**Kick-off: six-axis picking arm with vacuum tool**

An automation brand that sells online to small factories wants a six-axis collaborative arm with a vacuum tool. Its customers pick loose parts from bins, beside people. A camera on its own post finds the parts and isn't our job. The sites have no compressed air and no robot technician. Arms travel by pallet, unpowered. A faulty joint should come back, not the arm, so a joint must change on site with hand tools within two hours.

Targets:
- 5 kg at 850 mm reach, tool included, with the load's centre up to 50 mm off the tool face
- every axis at 180°/s and through 300° either way; 140° is enough at the elbow
- repeatability ±0.05 mm
- parts up to 0.8 kg, lifted from bins 130 mm deep with only a slim part of the tool inside
- contact felt at the tool, up to 40 N
- any pose held when power fails
- at most 25 kg with mounting parts, tool and 6 m of cable
- IP54 for the arm itself; 0 to 50 °C
- assessable to ISO 10218-1

It must fit:
- tables with six M6 threads on a 168 mm circle, and cells with four M8 on 132 mm and two 8 mm pins
- tools to ISO 9409-1-50-4-M6, with an eight-pin M8 socket giving 24 V
- our present control box: 48 V and an RS-485 bus in one cable, 570 W at most for box and arm together

We plan 6,000 a year. The arm should sell for about €24,000, which leaves €7,500 for parts and assembly.

We machine and assemble in-house. Suppliers nearby do castings of every kind, forgings, extrusions, sheet metal, welding, plastics, rubber, sintering, grinding, printing, coatings and electronics.

**Design reasoning**

**What the shoulder and wrists must hold**

1. **Load cases.** At 850 mm, 5 kg puts 5 × 9.81 × 0.85 = 42 N m on the shoulder. With the arm's own weight I estimate 107.9 N m at full stretch. A load centred 50 mm off the tool face lies up to √(99.7² + 149.6²) = 180 mm from wrist 1's axis: 8.8 N m, plus about 1.8 for the wrists themselves. So I size the joints for 108 and 11 N m steady, with peaks of 150 and 28.

2. **Six rotary joints in a row.** They let the cup tilt to a part lying askew. The links are 425 and 392.2 mm. With the tool pointing down, its face reaches 425 + 392.2 + 99.7 = 917 mm in the arm's plane. The upper arm stands 137.8 mm beside the base axis and the forearm steps back 131.2, so they fold past each other. The controller stops the elbow at 160°, beyond which the wrist would meet the base's housing.

3. **Two joint sizes.** Axes 1 to 3 are Ø116, the wrists Ø76. One size throughout would save tooling, but its bought gear unit and motor weigh 1.89 kg a joint against 0.47. Three heavy wrists add 4.3 kg at 0.82 m or more, at least 34 N m at the shoulder, which has none to spare. A third size would split the volume; two give 18,000 joints a year of each.

**Joints with a hole through the middle**

4. **Strain wave gear, 101:1.** A planetary gear with one arc minute of play would move the tool 0.25 mm at 850 mm. The flexspline stands still and the ring gear turns: 202 / (202 − 200) = 101. Crossed rollers in the bought unit carry the link.

| | Large | Wrist |
|---|---|---|
| Steady torque ÷ 101, before losses | 1.07 N m | 0.11 N m |
| Frameless motor | 1.7 N m | 0.25 N m |
| Gear's average limit | 108 N m | 11 N m |
| Roller tilting rating | 258 N m | 74 N m |

At 180°/s the motors turn at 30 × 101 = 3,030 rpm. The peaks of 150 and 28 N m ask 1.49 and 0.28 N m of them before losses, so both may run briefly above their ratings; that needs a test. For full life the gears are rated at only 67 and 7.8 N m, so long work at full stretch wears them sooner, up to (108 / 67)³ = 4 times; how much of it the picking cycle holds must be worked out.

5. **Wires twist inside; no slip rings.** Outside loops snag in bins, and slip rings cost money at six joints. Supply and bus pass through tubes of 15 mm bore (7 in the wrists). A full turn over 122.5 mm is 2,940°/m; in a wrist, over 99.3 mm, it is 3,630. Fine-stranded wires are tied on both sides of each joint. At 570 / 48 = 11.9 A, each pole gets two wires and two contacts.

6. **Two encoders and two channels a joint.** Motor and output each have a magnetic ring, and one board between them reads both. Each encoder has its own processor, and either can cut the torque. Torque is judged from motor current; separate torque sensors don't fit the cost.

7. **Boards at the back.** Each drive board lies on a 2 mm aluminium plate, whose aluminium standoffs lead the heat to the housing at about 1 K/W together. Removing one cap reaches it.

**Losing power with 5 kg held out**

8. **A catch and a slipping star.** A plain friction brake needs a strong coil to hold it open. Here a 2 W solenoid holds back a pin; without power the pin drops between four teeth on the motor shaft. The toothed star slips between two linings, which softens the stop: 2 × 0.35 × 147 N × 20.3 mm = 2.1 N m, or 211 at the axis. After 0.3 mm of wear I expect 168, still above 108. The wrists have 36, and 22 when worn, against 11. The price is sag: up to 90° / 101 = 0.9° before a tooth meets the pin, or 13 mm at 850 mm from the shoulder alone. Whether that still counts as held is open: the buyer must say, or the star needs more teeth.

**Links that come apart**

9. **Toothed flanges and two half clamps at the large joints.** A bolt circle would need a wider flange or access from inside. Fifteen of sixteen V teeth take the torque (eleven of twelve at the slimmer forearm), a wider one sets the way round, and two M4 screws close each clamp. At 150 N m the teeth of the larger ring carry 150 / 0.0435 = 3.4 kN, and their 30° flanks push apart with 6 kN. Screws at 6 kN draw the clamp's 30° wedge together with 2π × 6 / (2 tan 30°) = 33 kN before friction. The lighter wrists use a plain spigot and eight radial M3 screws, one out of step so that they fit one way only.

10. **Drawn tubes for the arms.** Long castings would need long cores and their own tooling. The upper tube is Ø86 × 3, the forearm Ø75 × 2, bonded to turned ends. At the upper tube's bored seat the wall is 2.6 mm, and 150 N m gives 11 MPa; the diameter is there for stiffness.

11. **A separate adapter plate.** The foot is Ø149 for the 132 mm pattern, so it can't reach the 168 mm one. A 12 mm plate joins the two and comes off for cells drilled for the foot.

**Reaching into the bin**

12. **Force sensor and pump at the tool end.** A three-spoked disc with strain gauges sits behind the tool face. With no compressed air on site, a 24 V diaphragm pump rides in the tool. A Ø15 stem and a Ø44 cup reach 154 mm below its body. The cup holds 60 N; halved for safety, that is 30 / 0.8 = 37.5 m/s² on a 0.8 kg part, of which gravity takes 9.8. How long the cup keeps a part once power fails isn't shown; if too briefly, the tool needs a check valve and a vacuum reserve.

**Shaping 6,000 arms a year**

- Joint housings and elbow piece: A356, gravity die cast, then machined. Milling them from solid would waste most of the metal. Most cored corners get radii of 2 or 3 mm, and the notched neck is 7 mm thick.
- Base: 6061, forged as a cup, then turned and milled.
- Half clamps: 7075, forged, turned in pairs.
- Flanges, tube ends, bearing plates, encoder hubs and tool bodies: turned aluminium, with mating seats cut together where they must run true.
- Shafts, brake hubs and catches: turned 42CrMo4. Stars and thrust washers: stamped, hardened spring steel. Catch guides: sintered steel.
- Heat plates: stamped 5052 sheet.
- Caps: moulded PC-ABS with 3° draft. Cable bushes: moulded acetal.
- Bands: moulded NBR. Gaskets and thermal pads: die cut.
- Bought: gear units, motors, bearings, seals, springs, solenoids, encoder rings, connectors, pump, valve, pressure sensor and cup.

**Building outward from the plate**

1. Bond the stator into the housing. Build shaft, rear bearing, plate and brake aside, and slide them in from the rear.
2. From the output end fit grease wall, gear, seal, front bearing and output flange with its cable tube.
3. Fit catch, solenoid and reader board. Set the output ring on a 0.5 mm feeler gauge. Add heat plate and drive board, and test the joint.
4. Clamp the first joint to the base, thread the cable from the open underside, and bolt the base to its plate.
5. Add shoulder, upper arm, elbow, forearm, wrists and tool end. Close each coupling with its band, and thread and tie the wires as the arm grows. Then close the caps.
6. Screw on the tool coupling, plug in the pump unit and hold it with four screws.

For service, a joint leaves whole: its cap and its neighbours' off, wires unplugged, bands off, clamps or radial screws out. The wires in its hollow shaft go with it, as their plugs don't pass the tube; at the base joint the cable's plugs must come off first, and at the elbow the forearm must be opened at both ends to free the ties. A worn gear means a new joint.

**Where the brief stands**

| Target | Verdict |
|---|---|
| 850 mm reach | Met: 917 mm |
| 5 kg, 50 mm off the face | To be tested: an estimated 107.9 of 108 N m at the shoulder, so no margin; a tool pointing outward puts the load's centre 50 mm further out and adds 2.5, which is over the limit unless the links, then short of full stretch, take as much off. Wrist 1 has 10.6 of 11. The moments must be worked out from weighed parts, then links lightened or larger gears chosen |
| 180°/s | To be tested under load |
| 300°; elbow 140° | Met in the joints: 360° and 160°; a table under the arm limits the shoulder's swing, and in some folded poses the long tool would strike the forearm; the controller must bar both |
| ±0.05 mm | To be tested |
| 0.8 kg parts | To be tested on real surfaces |
| 130 mm bins | Met with the stem upright: 154 mm; beyond about 20° of tilt, less as the bellows folds, the tool's Ø84 body dips below the rim, so steeper parts need a longer stem |
| Contact to 40 N | To be tested; the weight of tool and load uses up part of the sensor's range |
| Pose held without power | To be tested; worn brakes still exceed the load, after the sag above |
| 25 kg | Met: an estimated 22.1 kg |
| IP54, 0 to 50 °C | To be tested; the vacuum tool is vented and not covered |
| ISO 10218-1 | To be tested: two channels exist, no safety level assessed; it must be worked out, and contact forces on people measured |
| Table, cell and tool patterns, M8 socket | Met: six M6 on 168 mm; four M8 and two 8 mm pins on 132; four M6 on 50; eight pins with 24 V |
| 48 V, RS-485 | Met: both in the one base cable |
| 570 W | To be tested; at 180°/s the shoulder alone takes 108 × π = 339 W before losses, and 471 at its peak, so several axes at once can exceed it: the controller must cap their sum, and the speed left be worked out |
| Joint change in two hours | To be tested, base and elbow first; if customers can't refit the base cable's plugs, it needs a connector below the joint, which isn't in the model yet |
| €7,500 | Not costed; served by two joint sizes, drawn tubes, cast housings and no torque sensors |

Other weak spots: the wires' twist is close to what they bear, so their life needs a test. The encoders know one turn only; a joint forced more than half a turn in transit must be zeroed again. This tool can't use the full 5 kg: its cup lies 362 mm from wrist 2's axis, where the wrists' 11 N m allow about 2 kg.

design.py (build123d, millimetres) builds the pieces and their assembly, and ends with product, the parts list, where each made piece names the folder of its shop programs. Its other words: bodies: what moves as one, the first standing still; joins: how the copies of a body hold; joints: a tree, each at 0 in the pose drawn; couples: gears, screws, belts and cables; order: each copy with the way it comes from, and how far; show: about six seconds of the product at work; stands: false if it is held, hung or bolted down; mounted: what a wall, door or bench holds; yearly: how many are made in a year; spec: the ratings, loads, sizes and flows of such a product; drives: what moves each axis; tools: tool points with their payload; harnesses: wires and cables with their ends, holds and runs, cut to length; tolerances: datums, sizes and fits that matter, by piece. Part 1 of 4:

FILE: design.py
"""Six-axis collaborative arm, 5 kg at 850 mm, on its adapter plate, with an electric vacuum tool."""

from collections import defaultdict, namedtuple
from functools import cache
from math import acos, cos, dist, radians, sin, tan
from types import SimpleNamespace as Sizes

from build123d import *


# ---------------------------------------------------------------- axes and pose
SHOULDER_HEIGHT, UPPER_ARM, FOREARM = 162.5, 425, 392.2
SHOULDER_OFFSET, ELBOW_OFFSET, WRIST_1_OFFSET, WRIST_2_OFFSET, TOOL_FACE = 137.8, 131.2, 126.7, 99.7, 99.6
BASE_TURN, SHOULDER_TURN, UPPER_ARM_LEAN, ELBOW_BEND, TOOL_TURN = 115, 120, 15, 94, -55
WRIST_1_TURN = 90 - UPPER_ARM_LEAN - ELBOW_BEND
AXIS_RANGE, AXIS_SPEED, RATIO = 360, 180, 101  # there are no stops: the controller keeps the ranges, and each joint stores which turn it is on
ELBOW_RANGE = 160  # its drive and wires take the nominal 360, but beyond this the wrist folds onto the base's housing

# ---------------------------------------------------------------- fits and threads
LEAD_IN, EDGE, CAST_ROUND = 0.5, 0.3, 2  # chamfers, and the radius in cored corners
SLIP, BOND = 0.02, 0.04  # play a side, taken off the shaft: in a pilot or under retaining compound, and in a glued seat
STATOR_BOND = 0.05  # the stator is bought to size, so its epoxy line goes into the bore
SEAL_FIT, BUSH_FIT = 0.15, 0.1  # oversize a side of a shaft seal's rubber case and of a moulded bush, whose bore closes by as much
JOURNAL_FIT, PRESS = 0.006, 0.01  # interference a side: under a ball bearing (m5), and of a pressed ring
PITCH = {2.5: 0.45, 3: 0.5, 4: 0.7, 5: 0.8, 6: 1, 8: 1.25, 12: 1.75}
CLEAR = {2.5: 2.9, 3: 3.4, 4: 4.5, 6: 6.6, 8: 8.5}
CAP_HEAD = {2.5: (4.5, 2), 3: (5.5, 2.5), 4: (7, 3), 6: (10, 5), 8: (13, 6)}  # ISO 4762: head, key

# ---------------------------------------------------------------- toothed couplings under the wide bands
BAND_WIDTH, BAND_THICK, BAND_GAP, BAND_GRIP = 13, 1.2, 0.4, 0.3
CLAMP_WIDTH, CLAMP_SLIT, CLAMP_SEAT, CLAMP_POCKET, CLAMP_PLAY = 12, 1, 12, 8, 0.5
TAPE_WIDTH, TAPE_THICK, TAPE_SQUEEZED = 3.5, 1.2, 0.8  # the foam that seals the teeth
FLANK, RIM_WIDTH, RIM_HEIGHT, NECK_WALL = 30, 4.5, 3, 4
CAST_NECK_WALL, NECK_ROUND = 7, 1.5  # of the notched side, whose root carries 48 MPa at 150 N m
TOOTH_LAND, NOTCH_FACE, TOOTH_TIP, NOTCH_ROOT, KEY_TOOTH = 0.85, 0.65, -0.75, -1.15, 2  # heights from the clamp's middle; the key tooth is wider
KEY_NOTCH = 3.6  # the key tooth only sets the way round: its notch stands 0.4 off each flank, and the other teeth seat
WIDE = Sizes(name="Large", r=58, rim=47, screw=51, teeth=16)
NARROW = Sizes(name="Forearm", r=48, rim=37, screw=40.8, teeth=12)
for c in (WIDE, NARROW):
    c.neck = c.rim - RIM_HEIGHT
    c.bore, c.throat = c.neck - NECK_WALL, c.neck - CAST_NECK_WALL

# ---------------------------------------------------------------- screwed couplings under the narrow bands
SPIGOT_R, SPIGOT_LENGTH, COLLAR_R, COLLAR_LENGTH, RADIAL_SCREWS = 34, 8, 37, 8.4, 8
KEY_SCREW = 12  # one screw of each ring stands this many degrees out of step, so that a wrist goes on one way only
SINK, SINK_D = 0.2, 7.1  # a countersunk M3 head lies this far under a round skin
SHOULDER_R, SHOULDER_THICK, SLIDE_RING_THICK = 35.5, 0.7, 0.75

# ---------------------------------------------------------------- drive modules
# z runs along the axis from the output to the cap, x along the side port, and the origin is where they meet.
PORT_STEP = 0.3  # the port is this much slimmer than the barrel
LARGE = Sizes(
    name="Large", r=58, wall=3.5, blend=10, bottom=-60, joint=-66.5, rim=40, slant=21,
    crown=68, crown_tilt=7, crown_round=9, bead=1.8, cap_wall=2.2, post_r=49.5, posts={45: 25, 135: 20, 225: 20, 315: 25},
    # size 25 gear unit
    # A stock unit has its inner bolts on 77; this one is ordered with them on 72, inside the coupling
    gear_r=55, gear_face=-52, gear_seat=-20, pitch_r=32, ring_r=41, ring_width=10, hat=3, screw=4,
    gear_circle=51, gear_screws=12, gear_screw=30, out_circle=36, out_screws=16, out_screw=25, out_grip=7, flange_back=-64.5,
    seal_r=50, seal_width=5, o_ring_r=46.8, shaft_seal_r=24,
    # motor, shaft and bearings
    stator_r=42.5, gap_r=31.5, stack=16, winding=5.5, stator_rim=2.2, rotor_bore=18, phases="WWVVUU", phase_amps=10, lead="AWG18",
    journal_r=15, cam_r=16.5, shaft_r=19, shaft_bore=12.5, bearing_r=21, bearing_width=7, tube_r=10, tube_bore=7.5,
    # The wave spring (free height, N a mm) preloads the bearings with 90 N, and with 65 to 115 N at the limits of its room
    wave_spring=(3.8, 50),
    # Brake: the disc spring (sheet, free and fitted height) presses with 147 N, so the star slips at 2.1 N m: 211 N m at the axis, and 168 after 0.3 of wear
    hub_r=17.5, clutch_r=23, disc_spring=(0.55, 1.35, 0.75), star_root=24.5, star_tip=31, star_tooth=6, star_round=3.5, brake_at=270,
    # From full speed the star strikes the catch with 2 kN; the bearing plate's screws (thread, length, degrees beside each standoff) grip 3 kN
    catch_d=5, guide=10, solenoid_r=42, plate_screw=(4, 12, 10), dowel_at=216,
    # Encoders: the master track has 64 pole pairs of 2.56
    sensor="iC-MU", pole_pairs=64, master_r=26.1, encoder_r=28, reader_hole=(9, 8.5), reader_at=90, reader="Encoder reader board", set_screw_at=180,
    # board
    board_r=53, board_hole=23, port_notch=(40, 48), notch_r=36, tie_r=46, bush_height=17, pin_window=(20, 7),
    sockets={"port": (0, 33, 11), "motor": (0, 33, -11), "tube": (90, 22, 0), "reader": (90, 32, 0), "brake": (270, 32, 0), "port bus": (0, 33, 24), "tube bus": (0, 18, 4)},
    rated=108, peak=150)
SMALL = Sizes(
    name="Small", r=38, wall=3, blend=8, bottom=-45.3, joint=-46.3, rim=23, slant=24,
    crown=55, crown_tilt=0, crown_round=8, bead=1.4, cap_wall=2, post_r=30.5, posts={60: 20, 180: 20, 300: 20},
    # size 14 gear unit
    gear_r=35, gear_face=-40.5, gear_seat=-20, pitch_r=18, ring_r=25, ring_width=6, hat=2.4, screw=3,
    gear_circle=32, gear_screws=8, gear_screw=20, out_circle=22, out_screws=8, out_screw=16, out_grip=5, flange_back=-54.3,
    seal_r=31, seal_width=4, o_ring_r=28.8, shaft_seal_r=15,
    # motor, shaft and bearings
    stator_r=25, gap_r=17.5, stack=8, winding=4, stator_rim=1.6, rotor_bore=10, phases="WVU", phase_amps=2, lead="AWG22",
    journal_r=8.5, cam_r=9.5, shaft_r=11, shaft_bore=6.5, bearing_r=13, bearing_width=5, tube_r=6, tube_bore=3.5,
    # The wave spring preloads the bearings with 35 N, and with 23 to 46 N at the limits of its room
    wave_spring=(3.5, 23),
    # Brake: the disc spring presses with 43 N, so the star slips at 0.36 N m: 36 N m at the axis, and 22 after 0.3 of wear
    hub_r=10, clutch_r=13.5, disc_spring=(0.25, 0.85, 0.45), star_root=13.5, star_tip=16.5, star_tooth=4, star_round=0.8, brake_at=240,
    # The star strikes with 0.6 kN, and the bearing plate's screws grip 1.4 kN
    catch_d=4, guide=7, solenoid_r=23, plate_screw=(3, 10, 14), dowel_at=167,
    # Encoders: the master track has 32 pole pairs of 3
    sensor="iC-MU150", pole_pairs=32, master_r=15.3, encoder_r=17, reader_hole=(8, 7), reader_at=120, reader="Wrist reader board", set_screw_at=195,
    # board
    board_r=34, board_hole=15, port_notch=(25, 32), notch_r=25, tie_r=29, bush_height=15, pin_window=(14, 5.5),
    sockets={"port": (0, 19, 5), "motor": (0, 18.5, -8.5), "tube": (180, 13, -2), "reader": (120, 20.5, 0), "brake": (240, 21, 0), "port bus": (0, 20, 16), "tube bus": (225, 13.5, 0)},
    rated=11, peak=28)
AIR_GAP, MAGNET_OVERHANG, SLOTS, POLES = 0.6, 2, 18, 16
PLATE_THICK, PILOT, SPRING_ROOM, TUBE_COLLAR, DOWEL_SLOT = 4, 1.2, 2, 1.5, 0.6
DRIVE_PIN, DRIVE_PIN_LENGTH, DRIVE_PIN_PROUD, DRIVE_PIN_BACK = 2, 4, 1.5, 2.5
GREASE_WALL, GREASE_RECESS, SHAFT_SEAL_WIDTH, O_RING_CORD, O_RING_GROOVE = 1, 1.3, 4, 1, (1.3, 0.75)
STANDOFF, STUD, HEAT_PLATE_THICK, PAD_THICK, BOARD_WASHER, BOARD_THICK = 18, 10, 2, 0.6, 0.5, 1.6
STAR_Z, STAR_THICK, STAR_TEETH, LINING, THRUST_THICK = 3.2, 1.5, 4, 0.5, 0.8  # above the bearing plate
THRUST_Z, CLUTCH_PLAY, HUB_FLAT, CLIP_THICK, CLIP_DEPTH = STAR_Z - LINING - THRUST_THICK, 0.12, 0.7, 0.6, 0.4
TUBE_STEP, SHAFT_TOP, ENCODER_HUB_Z, READER_Z, SET_SCREW_Z = 7.5, 8, 9, 10, 11.3  # above the bearing plate
RING_THICK, HALL_CHIP, ENCODER_GAP = 2, 1, 0.5
MOTOR_RING_Z, OUTPUT_RING_Z = READER_Z - HALL_CHIP - ENCODER_GAP - RING_THICK, READER_Z + BOARD_THICK + HALL_CHIP + ENCODER_GAP
HALL_ROWS, SET_SCREW = 3.6, 4  # a sensor's middle lies between its two rows: the outer on the master track, the inner on the nonius track
READER_SPAN, READER_WIDTH, READER_SOCKET = (-3.5, 19), 23, 15  # from the sensors' middle
SOLENOID, SOLENOID_HOLE, SOLENOID_LEADS, SOLENOID_EAR, PLUNGER = (11, 12, 8), (5, 9), 7, 1.5, (4, 8.5, 3)
CATCH_Z, CATCH_CLEAR, CATCH_STROKE = SOLENOID[2] / 2, 0.5, 2.3
CATCH_NECK, CATCH_HEAD, LINK_FLOAT, LINK_PLAY = (1.2, 1), (2.4, 0.8), 0.3, 0.15  # the catch hangs in the plunger's T-slot, with float to each side and end play
GUIDE_SCREW, GUIDE_SUNK, GUIDE_HEIGHT, GUIDE_PLAY, GUIDE_CLEAR, GUIDE_RELIEF = 7, 1.2, 12, 0.08, 1, 4.8
SPACER_HEX, SPACER_STUD, TIE_POST = 4.5, 3.5, 35
BUSH_THROAT, BUSH_WALL, TONGUE = 2.5, 1.3, 8  # the tube bush ends in a tongue, to which the wires are tied
TIE_MOUNT = (10, 10, 3.5)
READER_NETS = ("+5V", "GND", "SCK", "MOSI", "MISO", "CS1", "+5V_B", "GND", "SCK2", "MOSI2", "MISO2", "CS2")
LEAD_NOTCH, LEAD_HOLE, NOTCH_ROUND = 14, 10, 2
GASKET_THICK, GASKET_SQUEEZED = 3, 2
CAP_GAP, BEAD_HEIGHT, CAP_DRAFT, CROWN_RADIUS, POCKET_R = 0.8, 3.8, 3, 900, 3.4
CAP_PANEL = (34, 21, 0.5)  # raised field on the back of a small cap: width, height, rise
for m in (LARGE, SMALL):
    m.inner = m.r - m.wall
    m.race_face = m.gear_face + m.ring_width + 1
    m.cam_top, m.stator_seat = m.gear_face + m.ring_width - 0.5, m.stator_r + STATOR_BOND
    m.stack_z = m.gear_seat + GREASE_WALL + 1 + m.winding
    m.winding_top = m.stack_z + m.stack + m.winding
    m.lead_r = (m.stator_r - m.stator_rim + m.gap_r + 1.3) / 2
    m.lead_exit = m.lead_r + 1.3
    m.deck = m.winding_top + 2.5
    m.plate = m.deck + PLATE_THICK
    m.front_bearing, m.rear_bearing = m.gear_face - m.bearing_width, m.plate - 1.5 - m.bearing_width
    m.grease_wall_r, m.tip_r, m.sensor_r = m.ring_r + 2.5, m.tube_r - 1, m.master_r - HALL_ROWS / 2
    m.spring_z, m.clutch_top = m.plate + THRUST_Z - m.disc_spring[2], m.plate + STAR_Z + STAR_THICK + LINING
    m.grease_wall_z, m.catch_length = m.gear_seat + GREASE_RECESS - GREASE_WALL, m.solenoid_r - m.star_tip - CATCH_CLEAR
    m.heat_plate = m.plate + STANDOFF
    m.board = m.heat_plate + HEAT_PLATE_THICK + BOARD_WASHER
    m.board_top = m.board + BOARD_THICK
    m.tie_post = (m.tie_r, m.sockets["port"][2] + 4, m.plate)
LARGE_PORT, SHORT_PORT, LONG_PORT = SHOULDER_OFFSET + LARGE.joint, WRIST_2_OFFSET + SMALL.joint, WRIST_1_OFFSET + SMALL.joint
PORT_WALL, BOSS_R = 6, 5
PORT_WEB, PORT_FLOOR = 46, -32  # width and top of the web under a large port's throat, where a core would be under 5 thick
LARGE.trough, SMALL.trough = (4, 14), (3, 9.5)  # cored round the stator: the sleeve's wall, and the depth

# ---------------------------------------------------------------- plate and base
ADAPTER_R, ADAPTER_THICK = 92.5, 12
TABLE_CIRCLE, TABLE_SCREWS = 84, 6  # for M6 screws, which belong to the table
BASE_R, FOOT_HEIGHT, CONE_TOP, BASE_BORE = 74.5, 20, 83, 54
BASE_CIRCLE, BOLT_SEAT, BOLT_WELL, BASE_PIN, PIN_DEPTH, PIN_SLOT = 66, 13, 14, 8, 9, 10  # four M8 on 132, two pins
SCALLOP_FLOOR, SCALLOP_R, SCALLOP_ANGLE = 19, 8.5, 110
SCALLOP_EDGE = 29  # degrees of the foot over which the edge of a scallop's floor is broken
BASE_JOINT = SHOULDER_HEIGHT + LARGE.joint
GLAND_Z, GLAND_FACE, BASE_CABLE_D = 14, 70, 8
BASE_CEILING, EARTH_R, EARTHS_AT = 78, 46, (20, -20)  # a screw for the earth core, and one for the screen

# ---------------------------------------------------------------- tubes and elbow
UPPER_TUBE = Sizes(r=43, wall=3, collar=3.5, flare=15, lap=25, lap_bore=37)
FORE_TUBE = Sizes(r=37.5, wall=2, collar=3, flare=13, lap=22, lap_bore=34)
FLARE_RUN, FLARE_ROUND, WRIST_RING_COLLAR, WRIST_RING_BORE = 4, 8, 1.5, 29
SEAT_CUT, LAP_LAND = 0.4, 3  # the tubes' seats are bored; a land centres each lap in its glue
ELBOW_PORT, ELBOW_WALL, ELBOW_END_WALL = 68.5, 3.5, 6
ELBOW_JOINT = ELBOW_OFFSET + LARGE.joint
# Sections fanned about the elbow's inner corner: angle, near edge, far edge, half width.
ELBOW_ROWS = [(0, 4, 120, 58), (8, 4.1, 120.6, 57.9), (22, 4.8, 122.6, 57.2), (36, 5.9, 123.4, 55.8), (50, 7.3, 121, 53.6),
              (64, 8.8, 115, 51), (78, 9.9, 108.4, 48.7), (85, 10.2, 106.6, 48.1), (90, 10.2, 106.2, 48)]
for t in (UPPER_TUBE, FORE_TUBE):
    t.seat, t.seat_r = BAND_WIDTH / 2 + t.collar + t.flare + FLARE_RUN, t.r - t.wall + SEAT_CUT
UPPER_TUBE.length = UPPER_ARM - 2 * (LARGE_PORT + UPPER_TUBE.seat)
FORE_TUBE.length = FOREARM - ELBOW_PORT - FORE_TUBE.seat - SHORT_PORT - WRIST_RING_COLLAR

# ---------------------------------------------------------------- tool end, in the frame of wrist 3
TOOL_R, TOOL_CHAMFER, SOCKET_Z, SOCKET_FACE, SOCKET_FLAT = 37.5, 2, -63, 35.8, 12
SOCKET_R, SOCKET_SHANK, SOCKET_KEY, SOCKET_PLAY, SOCKET_CORNER = 4, 5.5, 3.4, 0.1, 1.8  # a flat on the shank, in a D-hole, turns the connector's key to the tool
SOCKET_NUT, NUT_SEAT, NUT_ROOM, NUT_ROUND = (10, 2), 33, 6.5, 4
ISO_SPIGOT, ISO_HEIGHT, ISO_CIRCLE, ISO_RECESS, ISO_DEPTH, ISO_PIN = 31.5, 6.5, 25, 15.75, 6.2, 6  # ISO 9409-1-50-4-M6
SENSOR_BORE, TOOL_ROOM, LEDGE, LEDGE_BORE, LEDGE_CIRCLE = 32, 32.7, (-79, -74), 23.5, 28
FLEXURE_THICK, FLEXURE_HUB, FLEXURE_RIM, SPOKE, HUB_CIRCLE, HUB_PILOT, WINDOW_ROUND = 6, 14, 24.5, 5, 8, 3, 3.5
FLEXURE_Z = LEDGE[0] - FLEXURE_THICK
DOWEL, DOWEL_LENGTH, DOWEL_SEAT, HUB_DOWEL, RIM_DOWEL = 4, 8, 4.2, (10, 30), (LEDGE_CIRCLE, 120)  # they clock the tool flange and carry its torque
SPOKES_AT, FOIL_THICK, FOIL_LEAD_R = (90, 210, 330), 0.3, 19
TOOL_BOARD_R, TOOL_BOARD_FLAT, TOOL_SPACER = 32, 24, 5
TOOL_BOARD_Z = LEDGE[1] + TOOL_SPACER
TOOL_SOCKETS = {"power": (180, 24, 0), "bus": (180, 24, -11), "io": (0, 9, 0), "gauges": (90, 11, 0)}
TOOL_TIE = (-6, 3)  # two slots in the tool board, for the ties in front of the plugs
GAUGE_NETS = ("+3V3", "GND", "MID", "G1", "G2", "G3", "G4", "G5", "G6")
TOOL_NETS = ("AI3", "AI2", "TO0", "TO1", "+24V", "TI0", "TI1", "GND")  # pins 1 to 8 of the M8 connector
TOOL_SEAL_Z, TOOL_SEAL_CORD = -89.5, 1.5

# ---------------------------------------------------------------- vacuum tool, in the same frame
COUPLING_TOP, BODY_TOP, BODY_SHOULDER, BODY_BOTTOM, MANIFOLD_BOTTOM = -95, -117, -134, -196, -208
BODY_R, BODY_BORE, BODY_ROUND, COUPLING_BORE, COUPLING_ROOM, BODY_SCREWS = 42, 39.8, 10, 18.5, 29, 4
STEM_R, STEM_BORE, STEM_END, STEM_THREAD = 7.5, 3, -334, 14
STEM_NECK, STEM_RELIEF, STEM_SEAL_SEAT, STEM_SEAL_CORD = 5.2, 2, 6.4, 1.5
STEM_LEAD, STEM_LEAD_ANGLE = 1.2, 20  # lead-in of the O-ring's seat to ISO 3601-2: its mouth of 13.7 passes over the ring's 13.4
STEM_GROOVE = (MANIFOLD_BOTTOM + STEM_LEAD, MANIFOLD_BOTTOM + STEM_LEAD + STEM_RELIEF)
STEM_FLATS, STEM_FLAT_LENGTH, STEM_FLAT_Z = 13, 8, MANIFOLD_BOTTOM - 6  # for a spanner
CUP_THREAD, CUP_PITCH, CUP_HEIGHT, BELLOWS_R, LIP_R = 9.73, 0.907, 28, 14, 22  # G1/8
GUARD_WIDTH, GUARD_OUT, GUARD_SPAN, GUARD_WALL, GUARD_SCREW, GUARD_PAD, GUARD_DRAFT = 28, 55, (-116.5, -54), 2, (7, -103), 35.5, 1.5
GUARD_CLEAR = 1.5
WIRE_HOLE, WIRE_HOLE_Z, PASSAGE_Z, VALVE_X, PUMP_SCREW, PUMP_HEIGHT = 6, -110.5, -192, 25, 20, 46
MANIFOLD_POCKETS, MANIFOLD_POCKET_DEPTH, FILTER_SEAT = ((20, 20, 4), (12, 29, 2)), 17.5, 12  # rings of pockets: diameter, radius, count
VALVE_HEIGHT, SENSOR_HEIGHT = 30, 22
MANIFOLD_TOP, COUPLING_SEAT = BODY_BOTTOM + SPIGOT_LENGTH, -TOOL_FACE - 6
PLUG_X, PLUG_END = 46, -82


# ================================================================ sketches and holes
Drilled = namedtuple("Drilled", "at along d depth tap pitch sink ream flat", defaults=(0, 0, 0, False, False))
UP, DOWN = (0, 0, 1), (0, 0, -1)
ON_FLOOR = (Align.CENTER, Align.CENTER, Align.MIN)
HANGING = (Align.CENTER, Align.CENTER, Align.MAX)
ALONG_X = Rot(0, 90, 0)


def polar(r, angle, z=0, aside=0):
    a = radians(angle)
    return (r * cos(a) - aside * sin(a), r * sin(a) + aside * cos(a), z)


def spaced(count, start=0):
    return [start + k * 360 / count for k in range(count)]


def corners(points):
    """A closed outline (r, z, break) with its corners broken: a positive break is a chamfer, a negative one a radius.
    Gives (r, z, radius of the arc that ends there; positive where it turns left)."""
    out = []
    for before, here, after in zip(points[-1:] + points[:-1], points, points[1:] + points[:1]):
        size, p = here[2] if len(here) > 2 else 0, Vector(here[:2])
        if not size:
            out.append((p.X, p.Y, 0))
            continue
        u, v = (Vector(before[:2]) - p).normalized(), (Vector(after[:2]) - p).normalized()
        back = size if size > 0 else -size / tan(acos(u.dot(v)) / 2)
        a, b = p + u * back, p + v * back
        out += [(a.X, a.Y, 0), (b.X, b.Y, 0 if size > 0 else size if u.cross(v).Z > 0 else -size)]
    return out


def half_section(points):
    """The sketch of a round piece, to be revolved about z."""
    line = corners(points)
    with BuildSketch(Plane.XZ) as sketch:
        with BuildLine():
            for a, b in zip(line[-1:] + line[:-1], line):
                if b[2]:
                    RadiusArc(a[:2], b[:2], -b[2])
                elif dist(a[:2], b[:2]) > 1e-6:
                    Line(a[:2], b[:2])
        make_face()
    return sketch.sketch


def ring(inner, outer, low, high, edge=0):
    return [(inner, low, edge if inner else 0), (outer, low, edge), (outer, high, edge), (inner, high, edge if inner else 0)]


def tapped(at, along, d, thread):
    """A blind thread, drilled three pitches deeper."""
    return Drilled(at, along, d, thread + 3 * PITCH[d], tap=thread)


def radial(r, z, angles, **sizes):
    return [Drilled(polar(r, a, z), polar(-1, a), **sizes) for a in angles]


def bores(holes):
    """The solids that holes take away; threads are plain, at their major diameter."""
    cuts = []
    for h in holes:
        mouth = Plane(Vector(h.at) - Vector(h.along) * 0.01, z_dir=h.along)
        core = h.d - (h.pitch or PITCH[h.d]) if h.tap else h.d
        cuts.append(Solid.make_cylinder(core / 2, h.depth + 0.01, mouth))
        if h.tap:
            cuts[-1] = cuts[-1].fuse(Solid.make_cylinder(h.d / 2, h.tap + 0.01, mouth))
        if h.sink:
            cuts[-1] = cuts[-1].fuse(Solid.make_cone(h.sink / 2 + 0.01, 1, h.sink / 2 - 0.99, mouth))
    return cuts


def turned(section, holes=()):
    with BuildPart() as piece:
        revolve(half_section(section), Axis.Z)
        if holes:
            add(bores(holes), mode=Mode.SUBTRACT)
    return piece.part


def slanted(height, angle):
    """A plane through the axis at that height which rises toward the side port."""
    return Plane(Pos(0, 0, height) * Rot(0, -angle, 0))


# ================================================================ couplings
def flank_z(c, r):
    return RIM_WIDTH / 2 + (c.rim - r) * tan(radians(FLANK))


def notched_rim(c):
    """From the shoulder up to the notched face, about the clamp's middle."""
    return [(c.neck, -BAND_WIDTH / 2, -NECK_ROUND), (c.neck, -flank_z(c, c.neck)), (c.rim, -RIM_WIDTH / 2), (c.rim, NOTCH_FACE), (c.throat, NOTCH_FACE)]


def toothed_rim(c):
    """From the tips of the teeth up to the neck."""
    return [(c.bore, TOOTH_TIP), (c.rim, TOOTH_TIP), (c.rim, RIM_WIDTH / 2), (c.neck, flank_z(c, c.neck))]


def notched_end(c):
    """The coupling on a casting, with the foot by which it stands in the end wall."""
    return [(c.throat, -BAND_WIDTH / 2 - 1), (c.rim, -BAND_WIDTH / 2 - 1), (c.rim, -BAND_WIDTH / 2), *notched_rim(c)]


def lifted(points, z):
    return [(p[0], p[1] + z, *p[2:]) for p in points]


@cache
def vees(rim, bore, teeth, key):
    """Radial prisms with 30 degree flanks: the notches of one flange and the teeth of the other. The first is wider by key."""
    rise = TOOTH_LAND + 0.3 - NOTCH_ROOT
    spread, prisms = rise / tan(radians(FLANK)), []
    for angle in spaced(teeth):
        flat = key / 2 if angle == 0 else 0
        root = [(-flat, NOTCH_ROOT), (flat, NOTCH_ROOT)] if flat else [(0, NOTCH_ROOT)]
        with BuildPart() as prism:
            with BuildSketch(Plane.YZ.offset(bore - 2)):
                Polygon(*root, (flat + spread, NOTCH_ROOT + rise), (-flat - spread, NOTCH_ROOT + rise), align=None)
            extrude(amount=rim - bore + 3)
        prisms.append(prism.part.solid().rotate(Axis.Z, angle))
    return prisms


def notches(c, place):
    return [place * v for v in vees(c.rim, c.throat, c.teeth, KEY_NOTCH)]


def tooth_gaps(c, place):
    with BuildPart() as gaps:
        revolve(half_section(ring(c.bore - 1, c.rim + 0.5, TOOTH_TIP - 0.2, TOOTH_LAND)), Axis.Z)
        add(vees(c.rim, c.bore, c.teeth, KEY_TOOTH), mode=Mode.SUBTRACT)
    return [place * gap for gap in gaps.solids()]


def clamp_section(c):
    lip, root, half, outer = c.neck + CLAMP_PLAY, c.rim + TAPE_SQUEEZED, CLAMP_WIDTH / 2, c.r - BAND_THICK
    return [(lip, -half, EDGE), (outer, -half, EDGE), (outer, half, EDGE), (lip, half, EDGE),
            (lip, flank_z(c, lip)), (root, flank_z(c, root)), (root, -flank_z(c, root)), (lip, -flank_z(c, lip))]


def clamp_holes(c):
    """Both halves are alike: the screw's seat at one end, a thread at the other."""
    return [Drilled((c.screw, CLAMP_SEAT, 0), (0, -1, 0), CLEAR[4], CLAMP_SEAT), tapped((-c.screw, CLAMP_SLIT / 2, 0), (0, 1, 0), 4, 11)]


def half_clamp(c):
    with BuildPart() as clamp:
        revolve(half_section(clamp_section(c)), Axis.Z, 180)
        split(bisect_by=Plane.ZX.offset(CLAMP_SLIT / 2))
        with BuildSketch(Plane((c.screw + CLAMP_POCKET / 2, CLAMP_SEAT, 0), x_dir=(1, 0, 0), z_dir=(0, 1, 0))):
            SlotCenterToCenter(CLAMP_POCKET, CLAMP_POCKET)
        extrude(amount=c.r, mode=Mode.SUBTRACT)
        add(bores(clamp_holes(c)), mode=Mode.SUBTRACT)
    return clamp.part


def band_section(c):
    """As moulded: it is stretched over the clamp."""
    return ring(c.r - BAND_THICK - BAND_GRIP, c.r, -BAND_WIDTH / 2, BAND_WIDTH / 2 - BAND_GAP)


def wrist_band_section():
    return ring(COLLAR_R - BAND_GRIP, SMALL.r, -COLLAR_LENGTH, 0)


def slide_ring_section():
    return ring(SHOULDER_R + 0.1, SMALL.r - 0.1, 0, SLIDE_RING_THICK)


def screw_angles(count):
    first, *others = spaced(count, 180 / count)
    return [first + KEY_SCREW * (count == RADIAL_SCREWS), *others]


def collar_holes(z, r=COLLAR_R, count=RADIAL_SCREWS):
    return radial(r, z, screw_angles(count), d=CLEAR[3], depth=5, sink=SINK_D)


def spigot_holes(z, r=SPIGOT_R, count=RADIAL_SCREWS, thread=6.5):
    return radial(r, z, screw_angles(count), d=3, depth=thread + 3 * PITCH[3], tap=thread)


def moved(holes, place):
    return [h._replace(at=tuple((place * Pos(h.at)).position), along=tuple((place * Pos(h.along)).position - place.position)) for h in holes]


# ================================================================ housings and caps
def port_place(port):
    return Pos(port, 0, 0) * ALONG_X


def housing_skin(m, port_end, stock=0):
    """Barrel and side port, blended, under the slanted rim."""
    with BuildPart() as skin:
        Cylinder(m.r, 4 * m.r, rotation=(0, 0, 180))
        with BuildSketch(Plane.YZ):
            Circle(m.r - PORT_STEP)
        extrude(amount=port_end + 20)
        fillet([e for e in skin.edges() if e.geom_type not in (GeomType.LINE, GeomType.CIRCLE)], m.blend)
        split(bisect_by=slanted(m.rim, m.slant).offset(stock), keep=Keep.BOTTOM)
        split(bisect_by=Plane.XY.offset(m.bottom - stock))
        split(bisect_by=Plane.YZ.offset(port_end + stock), keep=Keep.BOTTOM)
    return skin.part


def housing_bore(m):
    """Seal seat, gear pocket, the grease wall's recess, stator seat and the room behind the deck, from the output end up."""
    seal_r, seal_top, neck = m.gear_r + 1, m.bottom + LEAD_IN + m.seal_width, m.stator_r - m.stator_rim + 0.8
    return [(seal_r + EDGE, m.bottom), (seal_r, m.bottom + EDGE), (seal_r, seal_top), (m.gear_r, seal_top, EDGE), (m.gear_r, m.gear_seat),
            (m.grease_wall_r, m.gear_seat), (m.grease_wall_r, m.gear_seat + GREASE_RECESS), (neck, m.gear_seat + GREASE_RECESS, EDGE),
            (neck, m.stack_z), (m.stator_seat, m.stack_z), (m.stator_seat, m.deck, EDGE), (m.inner, m.deck), (m.inner, m.crown)]


def port_room(m, r, end):
    """The cored room in the side port. It opens into the barrel above the deck, where the wires pass."""
    with BuildPart() as room:
        with BuildSketch(Plane.YZ):
            Circle(r)
        extrude(amount=end)
        if m is LARGE:
            fillet(room.faces().sort_by(Axis.X)[-1].edges(), CAST_ROUND)
        with BuildSketch(Plane.XY.offset(m.deck + 2)):
            Circle(m.r)
            Rectangle(1.3 * m.r, 3 * m.r)
        extrude(amount=-2 * m.r, mode=Mode.SUBTRACT)
        if m is LARGE:
            with BuildSketch(Plane.YZ):
                with Locations((0, PORT_FLOOR)):
                    RectangleRounded(PORT_WEB, m.r, 2 * CAST_ROUND, align=(Align.CENTER, Align.MAX))
            extrude(amount=end + 1, mode=Mode.SUBTRACT)
    return room.part


def large_port_room():
    return port_room(LARGE, LARGE.inner - 1, LARGE_PORT - BAND_WIDTH / 2 - PORT_WALL)


def small_port_room(port):
    return port_room(SMALL, SPIGOT_R + 0.4, port - COLLAR_LENGTH - 1)


def plate_screw_angles(m):
    return [a + m.plate_screw[2] for a in m.posts]


def trough(m):
    """Cored pockets round the stator sleeve, between the bosses that hold the bearing plate."""
    with BuildPart() as pockets:
        with BuildSketch(Plane.XY.offset(m.deck - m.trough[1])) as plan:
            Circle(m.inner - 0.3)
            Circle(m.stator_r + m.trough[0], mode=Mode.SUBTRACT)
            with Locations([Rot(0, 0, a) * Pos(m.post_r, 0) for a in (*m.posts, *plate_screw_angles(m), m.dowel_at)]):
                Rectangle(4 * BOSS_R, 2 * BOSS_R, mode=Mode.SUBTRACT)
            fillet(plan.vertices(), 3)
        extrude(amount=m.trough[1] + 3)
        fillet(pockets.edges().group_by(Axis.Z)[0], CAST_ROUND)
    return pockets.part


def gear_angles(m):
    return spaced(m.gear_screws, 180 / m.gear_screws)


def gear_seat_holes(m):
    thread = m.gear_screw - (m.gear_seat - m.race_face) + 1.2
    return [tapped(polar(m.gear_circle, a, m.gear_seat), UP, m.screw, thread) for a in gear_angles(m)]


def deck_holes(m):
    d, length, _ = m.plate_screw
    return [*(tapped(polar(m.post_r, a, m.deck), DOWN, 3, STUD - PLATE_THICK + 1) for a in m.posts),
            *(tapped(polar(m.post_r, a, m.deck), DOWN, d, length - PLATE_THICK + 1.2) for a in plate_screw_angles(m)),
            Drilled(polar(m.post_r, m.dowel_at, m.deck), DOWN, DOWEL, DOWEL_SEAT, ream=True)]


def make_large_housing():
    m, place = LARGE, port_place(LARGE_PORT)
    with BuildPart() as housing:
        add(housing_skin(m, LARGE_PORT - BAND_WIDTH / 2))
        add(place * turned(notched_end(WIDE)))
        add(notches(WIDE, place), mode=Mode.SUBTRACT)
        revolve(half_section([(0, m.bottom), *housing_bore(m), (0, m.crown)]), Axis.Z, mode=Mode.SUBTRACT)
        add(large_port_room(), mode=Mode.SUBTRACT)
        add(place * turned(ring(0, WIDE.throat, -BAND_WIDTH / 2 - PORT_WALL - 0.5, 2)), mode=Mode.SUBTRACT)
        add(trough(m), mode=Mode.SUBTRACT)
        add(bores(gear_seat_holes(m) + deck_holes(m)), mode=Mode.SUBTRACT)
    return housing.part


def small_housing(port):
    m, place = SMALL, port_place(port)
    seat = [(0, -COLLAR_LENGTH - 2), (SPIGOT_R, -COLLAR_LENGTH - 2), (SPIGOT_R, -LEAD_IN), (SPIGOT_R + LEAD_IN, 0), (0, 0)]
    with BuildPart() as housing:
        add(housing_skin(m, port))
        add(place * turned(ring(COLLAR_R, m.r + 2, -COLLAR_LENGTH, 1)), mode=Mode.SUBTRACT)
        revolve(half_section([(0, m.bottom), *housing_bore(m), (0, m.crown)]), Axis.Z, mode=Mode.SUBTRACT)
        add(small_port_room(port), mode=Mode.SUBTRACT)
        add(trough(m), mode=Mode.SUBTRACT)
        add(place * turned(seat), mode=Mode.SUBTRACT)
        add(bores(gear_seat_holes(m) + deck_holes(m) + moved(collar_holes(-COLLAR_LENGTH / 2), place)), mode=Mode.SUBTRACT)
    return housing.part


def cap_dome(m, inset):
    """The cap's drafted wall under its shallow crown, set in from the skin."""
    low, height = m.rim - m.r * tan(radians(m.slant)) - 5, 80
    foot = m.r + 0.4 - inset
    span = m.r + 15
    with BuildPart() as crown:
        with BuildSketch(Plane.YZ):
            with BuildLine():
                arc = Bezier((0, -inset), (span / 2, -inset), (span, -inset - span**2 / (2 * CROWN_RADIUS)))
                Polyline(arc @ 1, (span, 60), (0, 60), arc @ 0)
            make_face()
        revolve(axis=Axis.Z)
    with BuildPart() as dome:
        with Locations((0, 0, low)):
            Cone(foot, foot - height * tan(radians(CAP_DRAFT)), height, align=ON_FLOOR)
        add(slanted(m.crown, m.crown_tilt).location * crown.part, mode=Mode.SUBTRACT)
        fillet([e for e in dome.edges() if e.bounding_box().min.Z > m.rim and e.bounding_box().size.X > 1], m.crown_round - inset)
    return dome.part


def cap_pockets(m, grow):
    """The notches in which the screws lie; grown by the wall, they are the bosses inside."""
    pockets = []
    for angle, post in m.posts.items():
        floor = Rot(0, 0, angle) * Pos(m.post_r + 10, 0, m.board_top + post + m.cap_wall - grow)
        with BuildPart() as pocket:
            with BuildSketch(Plane(floor)):
                SlotCenterToCenter(20, 2 * (POCKET_R + grow))
            extrude(amount=16, taper=-CAP_DRAFT)
        pockets.append(pocket.part)
    return pockets


def cap_seat(m):
    return slanted(m.rim, m.slant).offset(CAP_GAP)


def cap_outside(m):
    with BuildPart() as bead:
        Cylinder(m.r + m.bead, 4 * m.r)
        split(bisect_by=cap_seat(m).offset(BEAD_HEIGHT), keep=Keep.BOTTOM)
        fillet(bead.edges().filter_by(GeomType.ELLIPSE), 1.2)
    with BuildPart() as outside:
        if m is SMALL:
            width, height, rise = CAP_PANEL
            with BuildSketch(Plane.YZ):
                Trapezoid(width + 2, m.rim - m.r * tan(radians(m.slant)) + height + 3, 90 - CAP_DRAFT, align=(Align.CENTER, Align.MIN))
            extrude(amount=-2 * m.r)
            add(cap_dome(m, -rise), mode=Mode.INTERSECT)
        add([cap_dome(m, 0), bead.part])
        split(bisect_by=cap_seat(m))
        add(cap_pockets(m, 0), mode=Mode.SUBTRACT)
    return outside.part


def cap_inside(m):
    """The room in the cap, and the rebate in which its skirt holds the gasket."""
    with BuildPart() as rebate:
        Cylinder(m.r + 0.3, 4 * m.r)
        split(bisect_by=slanted(m.rim, m.slant))
        split(bisect_by=slanted(m.rim, m.slant).offset(GASKET_SQUEEZED), keep=Keep.BOTTOM)
    with BuildPart() as inside:
        add([cap_dome(m, m.cap_wall), rebate.part])
        add(cap_pockets(m, m.cap_wall), mode=Mode.SUBTRACT)
        with Locations([polar(m.post_r, a, m.board_top + post - 1) for a, post in m.posts.items()]):
            Cylinder(CLEAR[3] / 2, m.cap_wall + 1, align=ON_FLOOR)
    return inside.part


def cap(m):
    with BuildPart() as lid:
        add(cap_outside(m))
        add(cap_inside(m), mode=Mode.SUBTRACT)
    return lid.part


def gasket_outline(m):
    stretch = 1 / cos(radians(m.slant))
    with BuildSketch() as outline:
        Ellipse((m.r + 0.2) * stretch, m.r + 0.2)
        Ellipse((m.inner - 0.1) * stretch, m.inner - 0.1, mode=Mode.SUBTRACT)
    return outline.sketch


def flat(outline, thickness):
    with BuildPart() as piece:
        extrude(outline, thickness, dir=UP)
    return piece.part


# ================================================================ inside a module
def flange_section(m):
    pilot_top, floor = m.gear_face + 1.5, m.front_bearing - SPRING_ROOM
    if m is LARGE:
        coupling = [(WIDE.bore, m.flange_back), *lifted(toothed_rim(WIDE), m.joint), (WIDE.neck, m.bottom), (m.seal_r, m.bottom)]
    else:
        coupling = [(SPIGOT_R - SLIP, m.flange_back, LEAD_IN), (SPIGOT_R - SLIP, m.joint), (SHOULDER_R, m.joint),
                    (SHOULDER_R, m.joint + SHOULDER_THICK), (m.seal_r, m.joint + SHOULDER_THICK)]
    return [(m.tube_r, m.flange_back, LEAD_IN), *coupling, (m.seal_r, pilot_top, 0.8), (m.ring_r, pilot_top, EDGE), (m.ring_r, m.gear_face),
            (m.bearing_r + SLIP / 2, m.gear_face, LEAD_IN), (m.bearing_r + SLIP / 2, floor), (m.tube_r, floor, EDGE)]


def flange_holes(m):
    seat, holes = m.gear_face - m.out_grip, []
    for a in spaced(m.out_screws):
        holes += [Drilled(polar(m.out_circle, a, m.flange_back), UP, CAP_HEAD[m.screw][0] + 0.5, seat - m.flange_back, flat=True),
                  Drilled(polar(m.out_circle, a, seat), UP, CLEAR[m.screw], m.out_grip + 0.5)]
    return holes


def make_large_output_flange():
    with BuildPart() as flange:
        revolve(half_section(flange_section(LARGE)), Axis.Z)
        add(tooth_gaps(WIDE, Pos(0, 0, LARGE.joint)), mode=Mode.SUBTRACT)
        add(bores(flange_holes(LARGE)), mode=Mode.SUBTRACT)
    return flange.part


def make_small_output_flange():
    return turned(flange_section(SMALL), flange_holes(SMALL) + spigot_holes(SMALL.joint - COLLAR_LENGTH / 2))


def cable_tube_section(m):
    """The encoder hub slides on its tip, well clear of the step. Both mouths are rounded for the wires."""
    r, low, shoulder, top = m.tube_r - BOND, m.flange_back - TUBE_COLLAR, m.plate + TUBE_STEP, m.heat_plate + HEAT_PLATE_THICK
    return [(m.tube_bore, low, -1), (m.tube_r + 2, low), (m.tube_r + 2, m.flange_back), (r, m.flange_back), (r, shoulder),
            (m.tip_r - SLIP, shoulder), (m.tip_r - SLIP, top, 0.2), (m.tube_bore, top, -0.6)]


def grease_wall_section(m):
    """It carries the shaft seal that shuts the gear's grease off from the motor. Its rim is bonded into a deeper recess, so that the gear seats on the housing alone."""
    low, seat, top = m.grease_wall_z - SHAFT_SEAL_WIDTH, m.grease_wall_z, m.grease_wall_z + GREASE_WALL
    boss, rim, bore = m.shaft_seal_r + 1.4, m.grease_wall_r - SLIP, m.shaft_r + 1.5
    return [(m.shaft_seal_r, low, EDGE), (boss, low, EDGE), (boss, seat), (rim, seat), (rim, top), (bore, top), (bore, seat), (m.shaft_seal_r, seat)]


def shaft_section(m, stock=0):
    rotor_seat, top = m.stack_z - MAGNET_OVERHANG, m.plate + SHAFT_TOP
    journal = m.journal_r + JOURNAL_FIT + stock
    return [(m.shaft_bore, m.front_bearing, EDGE), (journal, m.front_bearing, LEAD_IN + stock), (journal, m.gear_face), (m.cam_r - SLIP, m.gear_face, EDGE),
            (m.cam_r - SLIP, m.cam_top), (m.shaft_r + stock, m.cam_top, LEAD_IN + stock), (m.shaft_r + stock, rotor_seat), (m.rotor_bore - SLIP, rotor_seat),
            (m.rotor_bore - SLIP, m.rear_bearing, EDGE), (journal, m.rear_bearing), (journal, top, LEAD_IN + stock), (m.shaft_bore, top, EDGE)]


def shaft_holes(m):
    return radial(m.cam_r, m.cam_top - DRIVE_PIN_BACK, [0], d=DRIVE_PIN, depth=m.cam_r - m.shaft_bore + 2, ream=True)


def bearing_plate_section(m):
    outer, boss, lip, seat = m.inner - 0.7, m.bearing_r + 3, m.bearing_r - 1.5, m.rear_bearing + m.bearing_width
    return [(m.bearing_r + SLIP / 2, m.rear_bearing, LEAD_IN), (boss, m.rear_bearing), (boss, m.deck - PILOT), (m.stator_seat - SLIP, m.deck - PILOT, EDGE),
            (m.stator_seat - SLIP, m.deck), (outer, m.deck, 0.8), (outer, m.plate, EDGE), (lip, m.plate, EDGE), (lip, seat), (m.bearing_r + SLIP / 2, seat)]


def reader_place(m):
    return Rot(0, 0, m.reader_at) * Pos(m.sensor_r, 0, m.plate)


def solenoid_place(m):
    return Rot(0, 0, m.brake_at) * Pos(m.solenoid_r, 0, m.plate)


def guide_place(m):
    return solenoid_place(m) * Pos(-m.guide / 2, 0, -GUIDE_SUNK)


def dowel_place(m):
    return Rot(0, 0, m.dowel_at) * Pos(m.post_r, 0, m.deck)


def both_sides(place, spot, z=0):
    return [place * Pos(spot[0], side * spot[1], z) for side in (1, -1)]


def bearing_plate_holes(m):
    through = PLATE_THICK + PILOT + 1
    threads = [*both_sides(reader_place(m), m.reader_hole), *both_sides(solenoid_place(m), SOLENOID_HOLE), Pos(m.tie_post)]
    return [*(Drilled(polar(m.post_r, a, m.plate), DOWN, CLEAR[3], through) for a in m.posts),
            *(Drilled(polar(m.post_r, a, m.plate), DOWN, CLEAR[m.plate_screw[0]], through) for a in plate_screw_angles(m)),
            Drilled((m.lead_exit, 0, m.plate), DOWN, LEAD_HOLE, through), *(tapped(tuple(p.position), DOWN, 2.5, through) for p in threads),
            *(tapped(tuple(p.position), DOWN, 3, through) for p in both_sides(guide_place(m), (0, GUIDE_SCREW)))]


def guide_outline(m, inset=0):
    with BuildSketch() as outline:
        SlotCenterToCenter(2 * GUIDE_SCREW, m.guide - 2 * inset, rotation=90)
    return outline.sketch


def bearing_plate(m):
    """Its pilot centres it, a dowel in a radial slot clocks it, and steel screws keep it from slipping under the brake's blow."""
    with BuildPart() as plate:
        add(turned(bearing_plate_section(m), bearing_plate_holes(m)))
        extrude(guide_place(m) * guide_outline(m), GUIDE_SUNK, dir=UP, mode=Mode.SUBTRACT)
        with BuildSketch(Plane(dowel_place(m))):
            SlotCenterToCenter(DOWEL_SLOT, DOWEL + SLIP)
        extrude(amount=PLATE_THICK, mode=Mode.SUBTRACT)
    return plate.part


def guide_bores(m):
    """The catch's bore; a narrow one is relieved at the back, where the plunger enters."""
    bore = Drilled((m.guide / 2 - GUIDE_PLAY, 0, GUIDE_SUNK + CATCH_Z), (-1, 0, 0), m.catch_d, m.guide + 2, ream=True)
    return [bore, Drilled(bore.at, bore.along, GUIDE_RELIEF, CATCH_STROKE - LINK_PLAY)] if m.catch_d < GUIDE_RELIEF else [bore]


def guide_blank_outline(m):
    with BuildSketch() as outline:
        add(guide_outline(m, GUIDE_PLAY))
        with Locations((m.guide / 2 - m.solenoid_r, 0)):
            Circle(m.star_tip + GUIDE_CLEAR, mode=Mode.SUBTRACT)
        with Locations(both_sides(Pos(), (0, GUIDE_SCREW))):
            Circle(CLEAR[3] / 2, mode=Mode.SUBTRACT)
    return outline.sketch


def catch_guide(m):
    """It stands in a pocket of the bearing plate, and takes the star's blow off the solenoid."""
    with BuildPart() as guide:
        extrude(guide_blank_outline(m), GUIDE_HEIGHT, dir=UP)
        add(bores(guide_bores(m)), mode=Mode.SUBTRACT)
    return guide.part


def catch_section(m, stock=0):
    """A pin that runs in the guide alone. Its head floats in the plunger's T-slot, so that guide and solenoid needn't line up."""
    r, (neck, neck_length), (head, head_length) = m.catch_d / 2 - SLIP + stock, CATCH_NECK, CATCH_HEAD
    end = neck_length + head_length
    return [(0, -m.catch_length), (r, -m.catch_length, EDGE + stock), (r, 0, 0.1 + stock), (neck / 2, 0), (neck / 2, neck_length), (head / 2, neck_length), (head / 2, end, 0.2), (0, end)]


def brake_hub_section(m):
    """From below: the retaining ring's groove, the sleeve of the clutch, its flange, and the seat of the motor's encoder ring."""
    bore, r, floor = m.journal_r - PRESS, m.hub_r - SLIP, m.hub_r - CLIP_DEPTH
    low, clip, seat, top = m.rear_bearing + m.bearing_width, m.spring_z - CLIP_THICK, m.plate + MOTOR_RING_Z, m.plate + SHAFT_TOP
    return [(bore, low, EDGE), (r, low, LEAD_IN), (r, clip), (floor, clip), (floor, m.spring_z), (r, m.spring_z), (r, m.clutch_top),
            (m.clutch_r, m.clutch_top), (m.clutch_r, seat), (r, seat), (r, top, EDGE), (bore, top, EDGE)]


def hub_flat_top(m):
    return m.clutch_top - LINING / 2


def brake_hub(m):
    """Two flats drive the thrust washer, so that only the linings slip. They run on past the star, so that the washer follows all wear."""
    with BuildPart() as hub:
        revolve(half_section(brake_hub_section(m)), Axis.Z)
        with Locations((0, 0, hub_flat_top(m))):
            with PolarLocations(m.hub_r, 2):
                Box(2 * HUB_FLAT, m.hub_r, SHAFT_TOP, align=HANGING, mode=Mode.SUBTRACT)
    return hub.part


def thrust_washer_outline(m):
    with BuildSketch() as bore:
        Circle(m.hub_r + CLUTCH_PLAY)
        Rectangle(2 * (m.hub_r - HUB_FLAT + BOND), 3 * m.hub_r, mode=Mode.INTERSECT)
    with BuildSketch() as washer:
        Circle(m.clutch_r)
        add(bore.sketch, mode=Mode.SUBTRACT)
    return washer.sketch


def star_outline(m):
    with BuildSketch() as star:
        Circle(m.star_root)
        with PolarLocations(m.star_root, STAR_TEETH):
            Rectangle(2 * (m.star_tip - m.star_root) + 2, m.star_tooth)
        Circle(m.star_tip, mode=Mode.INTERSECT)
        fillet([v for v in star.vertices() if Vector(v).length > m.star_root + 1], 0.8)
        fillet([v for v in star.vertices() if Vector(v).length < m.star_root + 1], m.star_round)
        Circle(m.hub_r + CLUTCH_PLAY, mode=Mode.SUBTRACT)
    return star.sketch


def encoder_hub_section(m):
    """It is slid down the cable tube onto a feeler gauge that lies on the sensor, and a set screw in its boss keeps that air gap."""
    low, boss, face = m.plate + ENCODER_HUB_Z, m.tip_r + SET_SCREW, m.plate + OUTPUT_RING_Z
    seat = face + RING_THICK
    return [(m.tip_r, low, 0.2), (boss, low, EDGE), (boss, face + LEAD_IN), (m.hub_r - SLIP, face + LEAD_IN, EDGE), (m.hub_r - SLIP, seat), (m.hub_r + 2, seat),
            (m.hub_r + 2, seat + 1), (m.tip_r, seat + 1)]


def encoder_hub_holes(m):
    return radial(m.tip_r + SET_SCREW, m.plate + SET_SCREW_Z, [m.set_screw_at], d=3, depth=SET_SCREW + 3, tap=SET_SCREW + 1)


def bush_outside(m):
    """The flange lies under the heat plate, so that the bush can't creep out. Half of the neck is cut away to leave the tongue."""
    r, seat, neck, top = m.tip_r, m.tube_r + BUSH_FIT, BUSH_THROAT + BUSH_WALL, m.bush_height + TONGUE
    with BuildPart() as outside:
        revolve(half_section([(0, -1), (r + 4, -1), (r + 4, 0), (seat, 0), (seat, HEAT_PLATE_THICK), (seat - 0.1, HEAT_PLATE_THICK + 2),
                              (neck, m.bush_height - 1), (neck - 0.2, top), (0, top)]), Axis.Z)
        with BuildSketch(Plane.XZ):
            Polygon((0, m.bush_height), (r, m.bush_height), (r, top), (-0.6, top), align=None)
        extrude(amount=r, both=True, mode=Mode.SUBTRACT)
    return outside.part

def bush_inside(m):
    """The cable tube's bearing, and the funnel that keeps the wires off the tube's turning mouth and the board's edge."""
    r = m.tip_r + BUSH_FIT + BOND
    return turned([(0, -1), (r, -1), (r, HEAT_PLATE_THICK + 1), (BUSH_THROAT, m.bush_height - 1.5), (BUSH_THROAT - 0.1, m.bush_height + TONGUE), (0, m.bush_height + TONGUE)])


def tube_bush(m):
    with BuildPart() as bush:
        add(bush_outside(m))
        add(bush_inside(m), mode=Mode.SUBTRACT)
    return bush.part


def deck_outline(m, bore, port_edge):
    """A disc on the standoffs, notched for the wires of the side port, the reader and the brake."""
    with BuildSketch() as outline:
        Circle(m.board_r)
        for angle, start, width in ((0, port_edge, m.port_notch[1]), (m.reader_at, m.notch_r, LEAD_NOTCH), (m.brake_at, m.notch_r, LEAD_NOTCH)):
            with Locations(Rot(0, 0, angle) * Pos(start + 20, 0)):
                RectangleRounded(40, width, NOTCH_ROUND, mode=Mode.SUBTRACT)
        Circle(bore, mode=Mode.SUBTRACT)
        with Locations([polar(m.post_r, a) for a in m.posts]):
            Circle(1.6, mode=Mode.SUBTRACT)
    return outline.sketch


def board_outline(m):
    """Its middle passes over the plugs, so that a board is changed with the wires left in the joint."""
    return deck_outline(m, m.board_hole / 2, m.port_notch[0])


def heat_plate_outline(m, bore):
    """Cut back under the pins of the three power sockets, and slotted for the standoffs."""
    angle, r, aside = m.sockets["tube"]
    with BuildSketch() as outline:
        add(deck_outline(m, bore, m.sockets["port"][1] - 4))
        with Locations(Rot(0, 0, angle) * Pos(r, aside)):
            SlotOverall(*m.pin_window, rotation=90, mode=Mode.SUBTRACT)
        with Locations([Rot(0, 0, a) * Pos(m.post_r + 5, 0) for a in m.posts]):
            SlotCenterToCenter(10, CLEAR[3], mode=Mode.SUBTRACT)
    return outline.sketch


def pad_outline(m):
    """Cut back round the washers, through which the standoffs clamp the board."""
    with BuildSketch() as outline:
        add(heat_plate_outline(m, m.tube_r + 1.5))
        with Locations([Rot(0, 0, a) * Pos(m.post_r + 5, 0) for a in m.posts]):
            SlotCenterToCenter(10, 8, mode=Mode.SUBTRACT)
    return outline.sketch


def reader_outline(m):
    with BuildSketch() as outline:
        with Locations((sum(READER_SPAN) / 2, 0)):
            RectangleRounded(READER_SPAN[1] - READER_SPAN[0], READER_WIDTH, 2)
        with Locations(both_sides(Pos(), m.reader_hole)):
            Circle(1.35, mode=Mode.SUBTRACT)
    return outline.sketch


# ================================================================ plate, base, tubes and elbow
BOLTS_AT, PINS_AT = spaced(4, 45), (90, 270)


def adapter_section():
    return ring(0, ADAPTER_R, -ADAPTER_THICK, 0, 1)


def adapter_holes():
    through, holes = ADAPTER_THICK + 1, []
    for a in spaced(TABLE_SCREWS, 30):
        holes += [Drilled(polar(TABLE_CIRCLE, a), DOWN, 11, 6.5, flat=True), Drilled(polar(TABLE_CIRCLE, a, -6.5), DOWN, CLEAR[6], through - 6.5)]
    return [*holes, *(tapped(polar(BASE_CIRCLE, a), DOWN, 8, through + 1.5) for a in BOLTS_AT),
            *(Drilled(polar(BASE_CIRCLE, a), DOWN, BASE_PIN, PIN_DEPTH, ream=True, flat=True) for a in PINS_AT)]


def base_section():
    return [(BASE_BORE, 0, 1), (BASE_R, 0, LEAD_IN), (BASE_R, FOOT_HEIGHT, -10), (WIDE.r, CONE_TOP, -10), (WIDE.r, BASE_JOINT - BAND_WIDTH / 2, EDGE),
            *lifted(notched_rim(WIDE), BASE_JOINT), (WIDE.throat, BASE_CEILING, 1), (BASE_BORE - 2, BASE_CEILING, -1.5)]


def scallop_points(reach, inset=0):
    """The two straight flanks of a bolt's scallop, about the bolt: (outer end, tangent point) on the +y side."""
    half = SCALLOP_ANGLE / 2
    return polar(reach, half, aside=SCALLOP_R - inset)[:2], polar(0, half, aside=SCALLOP_R - inset)[:2]


def base_bolt_holes():
    return [*(Drilled(polar(BASE_CIRCLE, a, SCALLOP_FLOOR), DOWN, BOLT_WELL, SCALLOP_FLOOR - BOLT_SEAT, flat=True) for a in BOLTS_AT),
            *(Drilled(polar(BASE_CIRCLE, a, BOLT_SEAT), DOWN, CLEAR[8], BOLT_SEAT + 0.5) for a in BOLTS_AT)]


def base_pin_hole():
    return Drilled(polar(BASE_CIRCLE, PINS_AT[0]), UP, BASE_PIN, PIN_DEPTH, ream=True)


def base_cable_holes():
    """The seat and thread of the M16 gland, and the two earth screws in the ceiling."""
    return [Drilled((BASE_R + 1, 0, GLAND_Z), (-1, 0, 0), 25, BASE_R + 1 - GLAND_FACE, flat=True),
            Drilled((GLAND_FACE, 0, GLAND_Z), (-1, 0, 0), 16, 20, tap=11, pitch=1.5), *(tapped(polar(EARTH_R, a, BASE_CEILING), UP, 4, 7) for a in EARTHS_AT)]


def make_base():
    (x1, y1), (x0, y0) = scallop_points(30)
    with BuildSketch() as scallop:
        with BuildLine():
            Polyline((x0, -y0), (x1, -y1), (x1, y1), (x0, y0))
            ThreePointArc((x0, y0), (-SCALLOP_R, 0), (x0, -y0))
        make_face()
    with BuildPart() as edge:
        r, z = BASE_R - EDGE, SCALLOP_FLOOR
        revolve(half_section([(r - 1, z + 1), (r + 1, z - 1), (r + 1, z + 1)]), Axis.Z, SCALLOP_EDGE)
    with BuildPart() as base:
        revolve(half_section(base_section()), Axis.Z)
        with BuildSketch(Plane.XY.offset(SCALLOP_FLOOR)):
            with PolarLocations(BASE_CIRCLE + 1, len(BOLTS_AT), BOLTS_AT[0]):
                add(scallop.sketch)
        extrude(amount=CONE_TOP, mode=Mode.SUBTRACT)
        with PolarLocations(0, len(BOLTS_AT), BOLTS_AT[0] - SCALLOP_EDGE / 2):
            add(edge.part, mode=Mode.SUBTRACT)
        with BuildSketch(Plane(Rot(0, 0, PINS_AT[1]) * Pos(BASE_CIRCLE, 0))):
            SlotOverall(PIN_SLOT, BASE_PIN)
        extrude(amount=PIN_DEPTH, mode=Mode.SUBTRACT)
        add(notches(WIDE, Pos(0, 0, BASE_JOINT)), mode=Mode.SUBTRACT)
        add(bores([*base_bolt_holes(), base_pin_hole(), *base_cable_holes()]), mode=Mode.SUBTRACT)
    return base.part


def tube_section(t):
    seat = [(t.seat_r, 0, LEAD_IN), (t.seat_r, t.lap + 1), (t.r - t.wall, t.lap + 2)]
    return [*seat[::-1], (t.r, 0), (t.r, t.length), *((r, t.length - z, *edge) for r, z, *edge in seat)]


def lap(t, foot):
    """From the shoulder to the tip: the centring land, then the glue line."""
    land, r = t.seat_r - SLIP, t.seat_r - 2 * BOND
    return [(land, foot), (land, foot + LAP_LAND), (r, foot + LAP_LAND + EDGE), (r, foot + t.lap, 0.8)]


def tube_end_section(c, t):
    """The flared end of an arm tube: toothed coupling, flare, and the lap that is bonded into the tube."""
    shoulder, bore, top = BAND_WIDTH / 2, t.lap_bore, t.seat + t.lap
    return [*toothed_rim(c), (c.neck, shoulder), (c.r, shoulder, EDGE), (c.r, shoulder + t.collar, -2), (t.r, t.seat - FLARE_RUN, -FLARE_ROUND),
            (t.r, t.seat), *lap(t, t.seat), (bore, top, LEAD_IN), (bore, shoulder + 6), (c.bore, shoulder + 3)]


def tube_end(c, t):
    with BuildPart() as end:
        revolve(half_section(tube_end_section(c, t)), Axis.Z)
        add(tooth_gaps(c, Pos()), mode=Mode.SUBTRACT)
    return end.part


def wrist_ring_section():
    t = FORE_TUBE
    return [(WRIST_RING_BORE, -SPIGOT_LENGTH, LEAD_IN), (SPIGOT_R - SLIP, -SPIGOT_LENGTH, LEAD_IN), (SPIGOT_R - SLIP, 0), (t.r, 0), (t.r, WRIST_RING_COLLAR),
            *lap(t, WRIST_RING_COLLAR), (t.lap_bore, WRIST_RING_COLLAR + t.lap, LEAD_IN), (t.lap_bore, 5), (WRIST_RING_BORE, 1)]
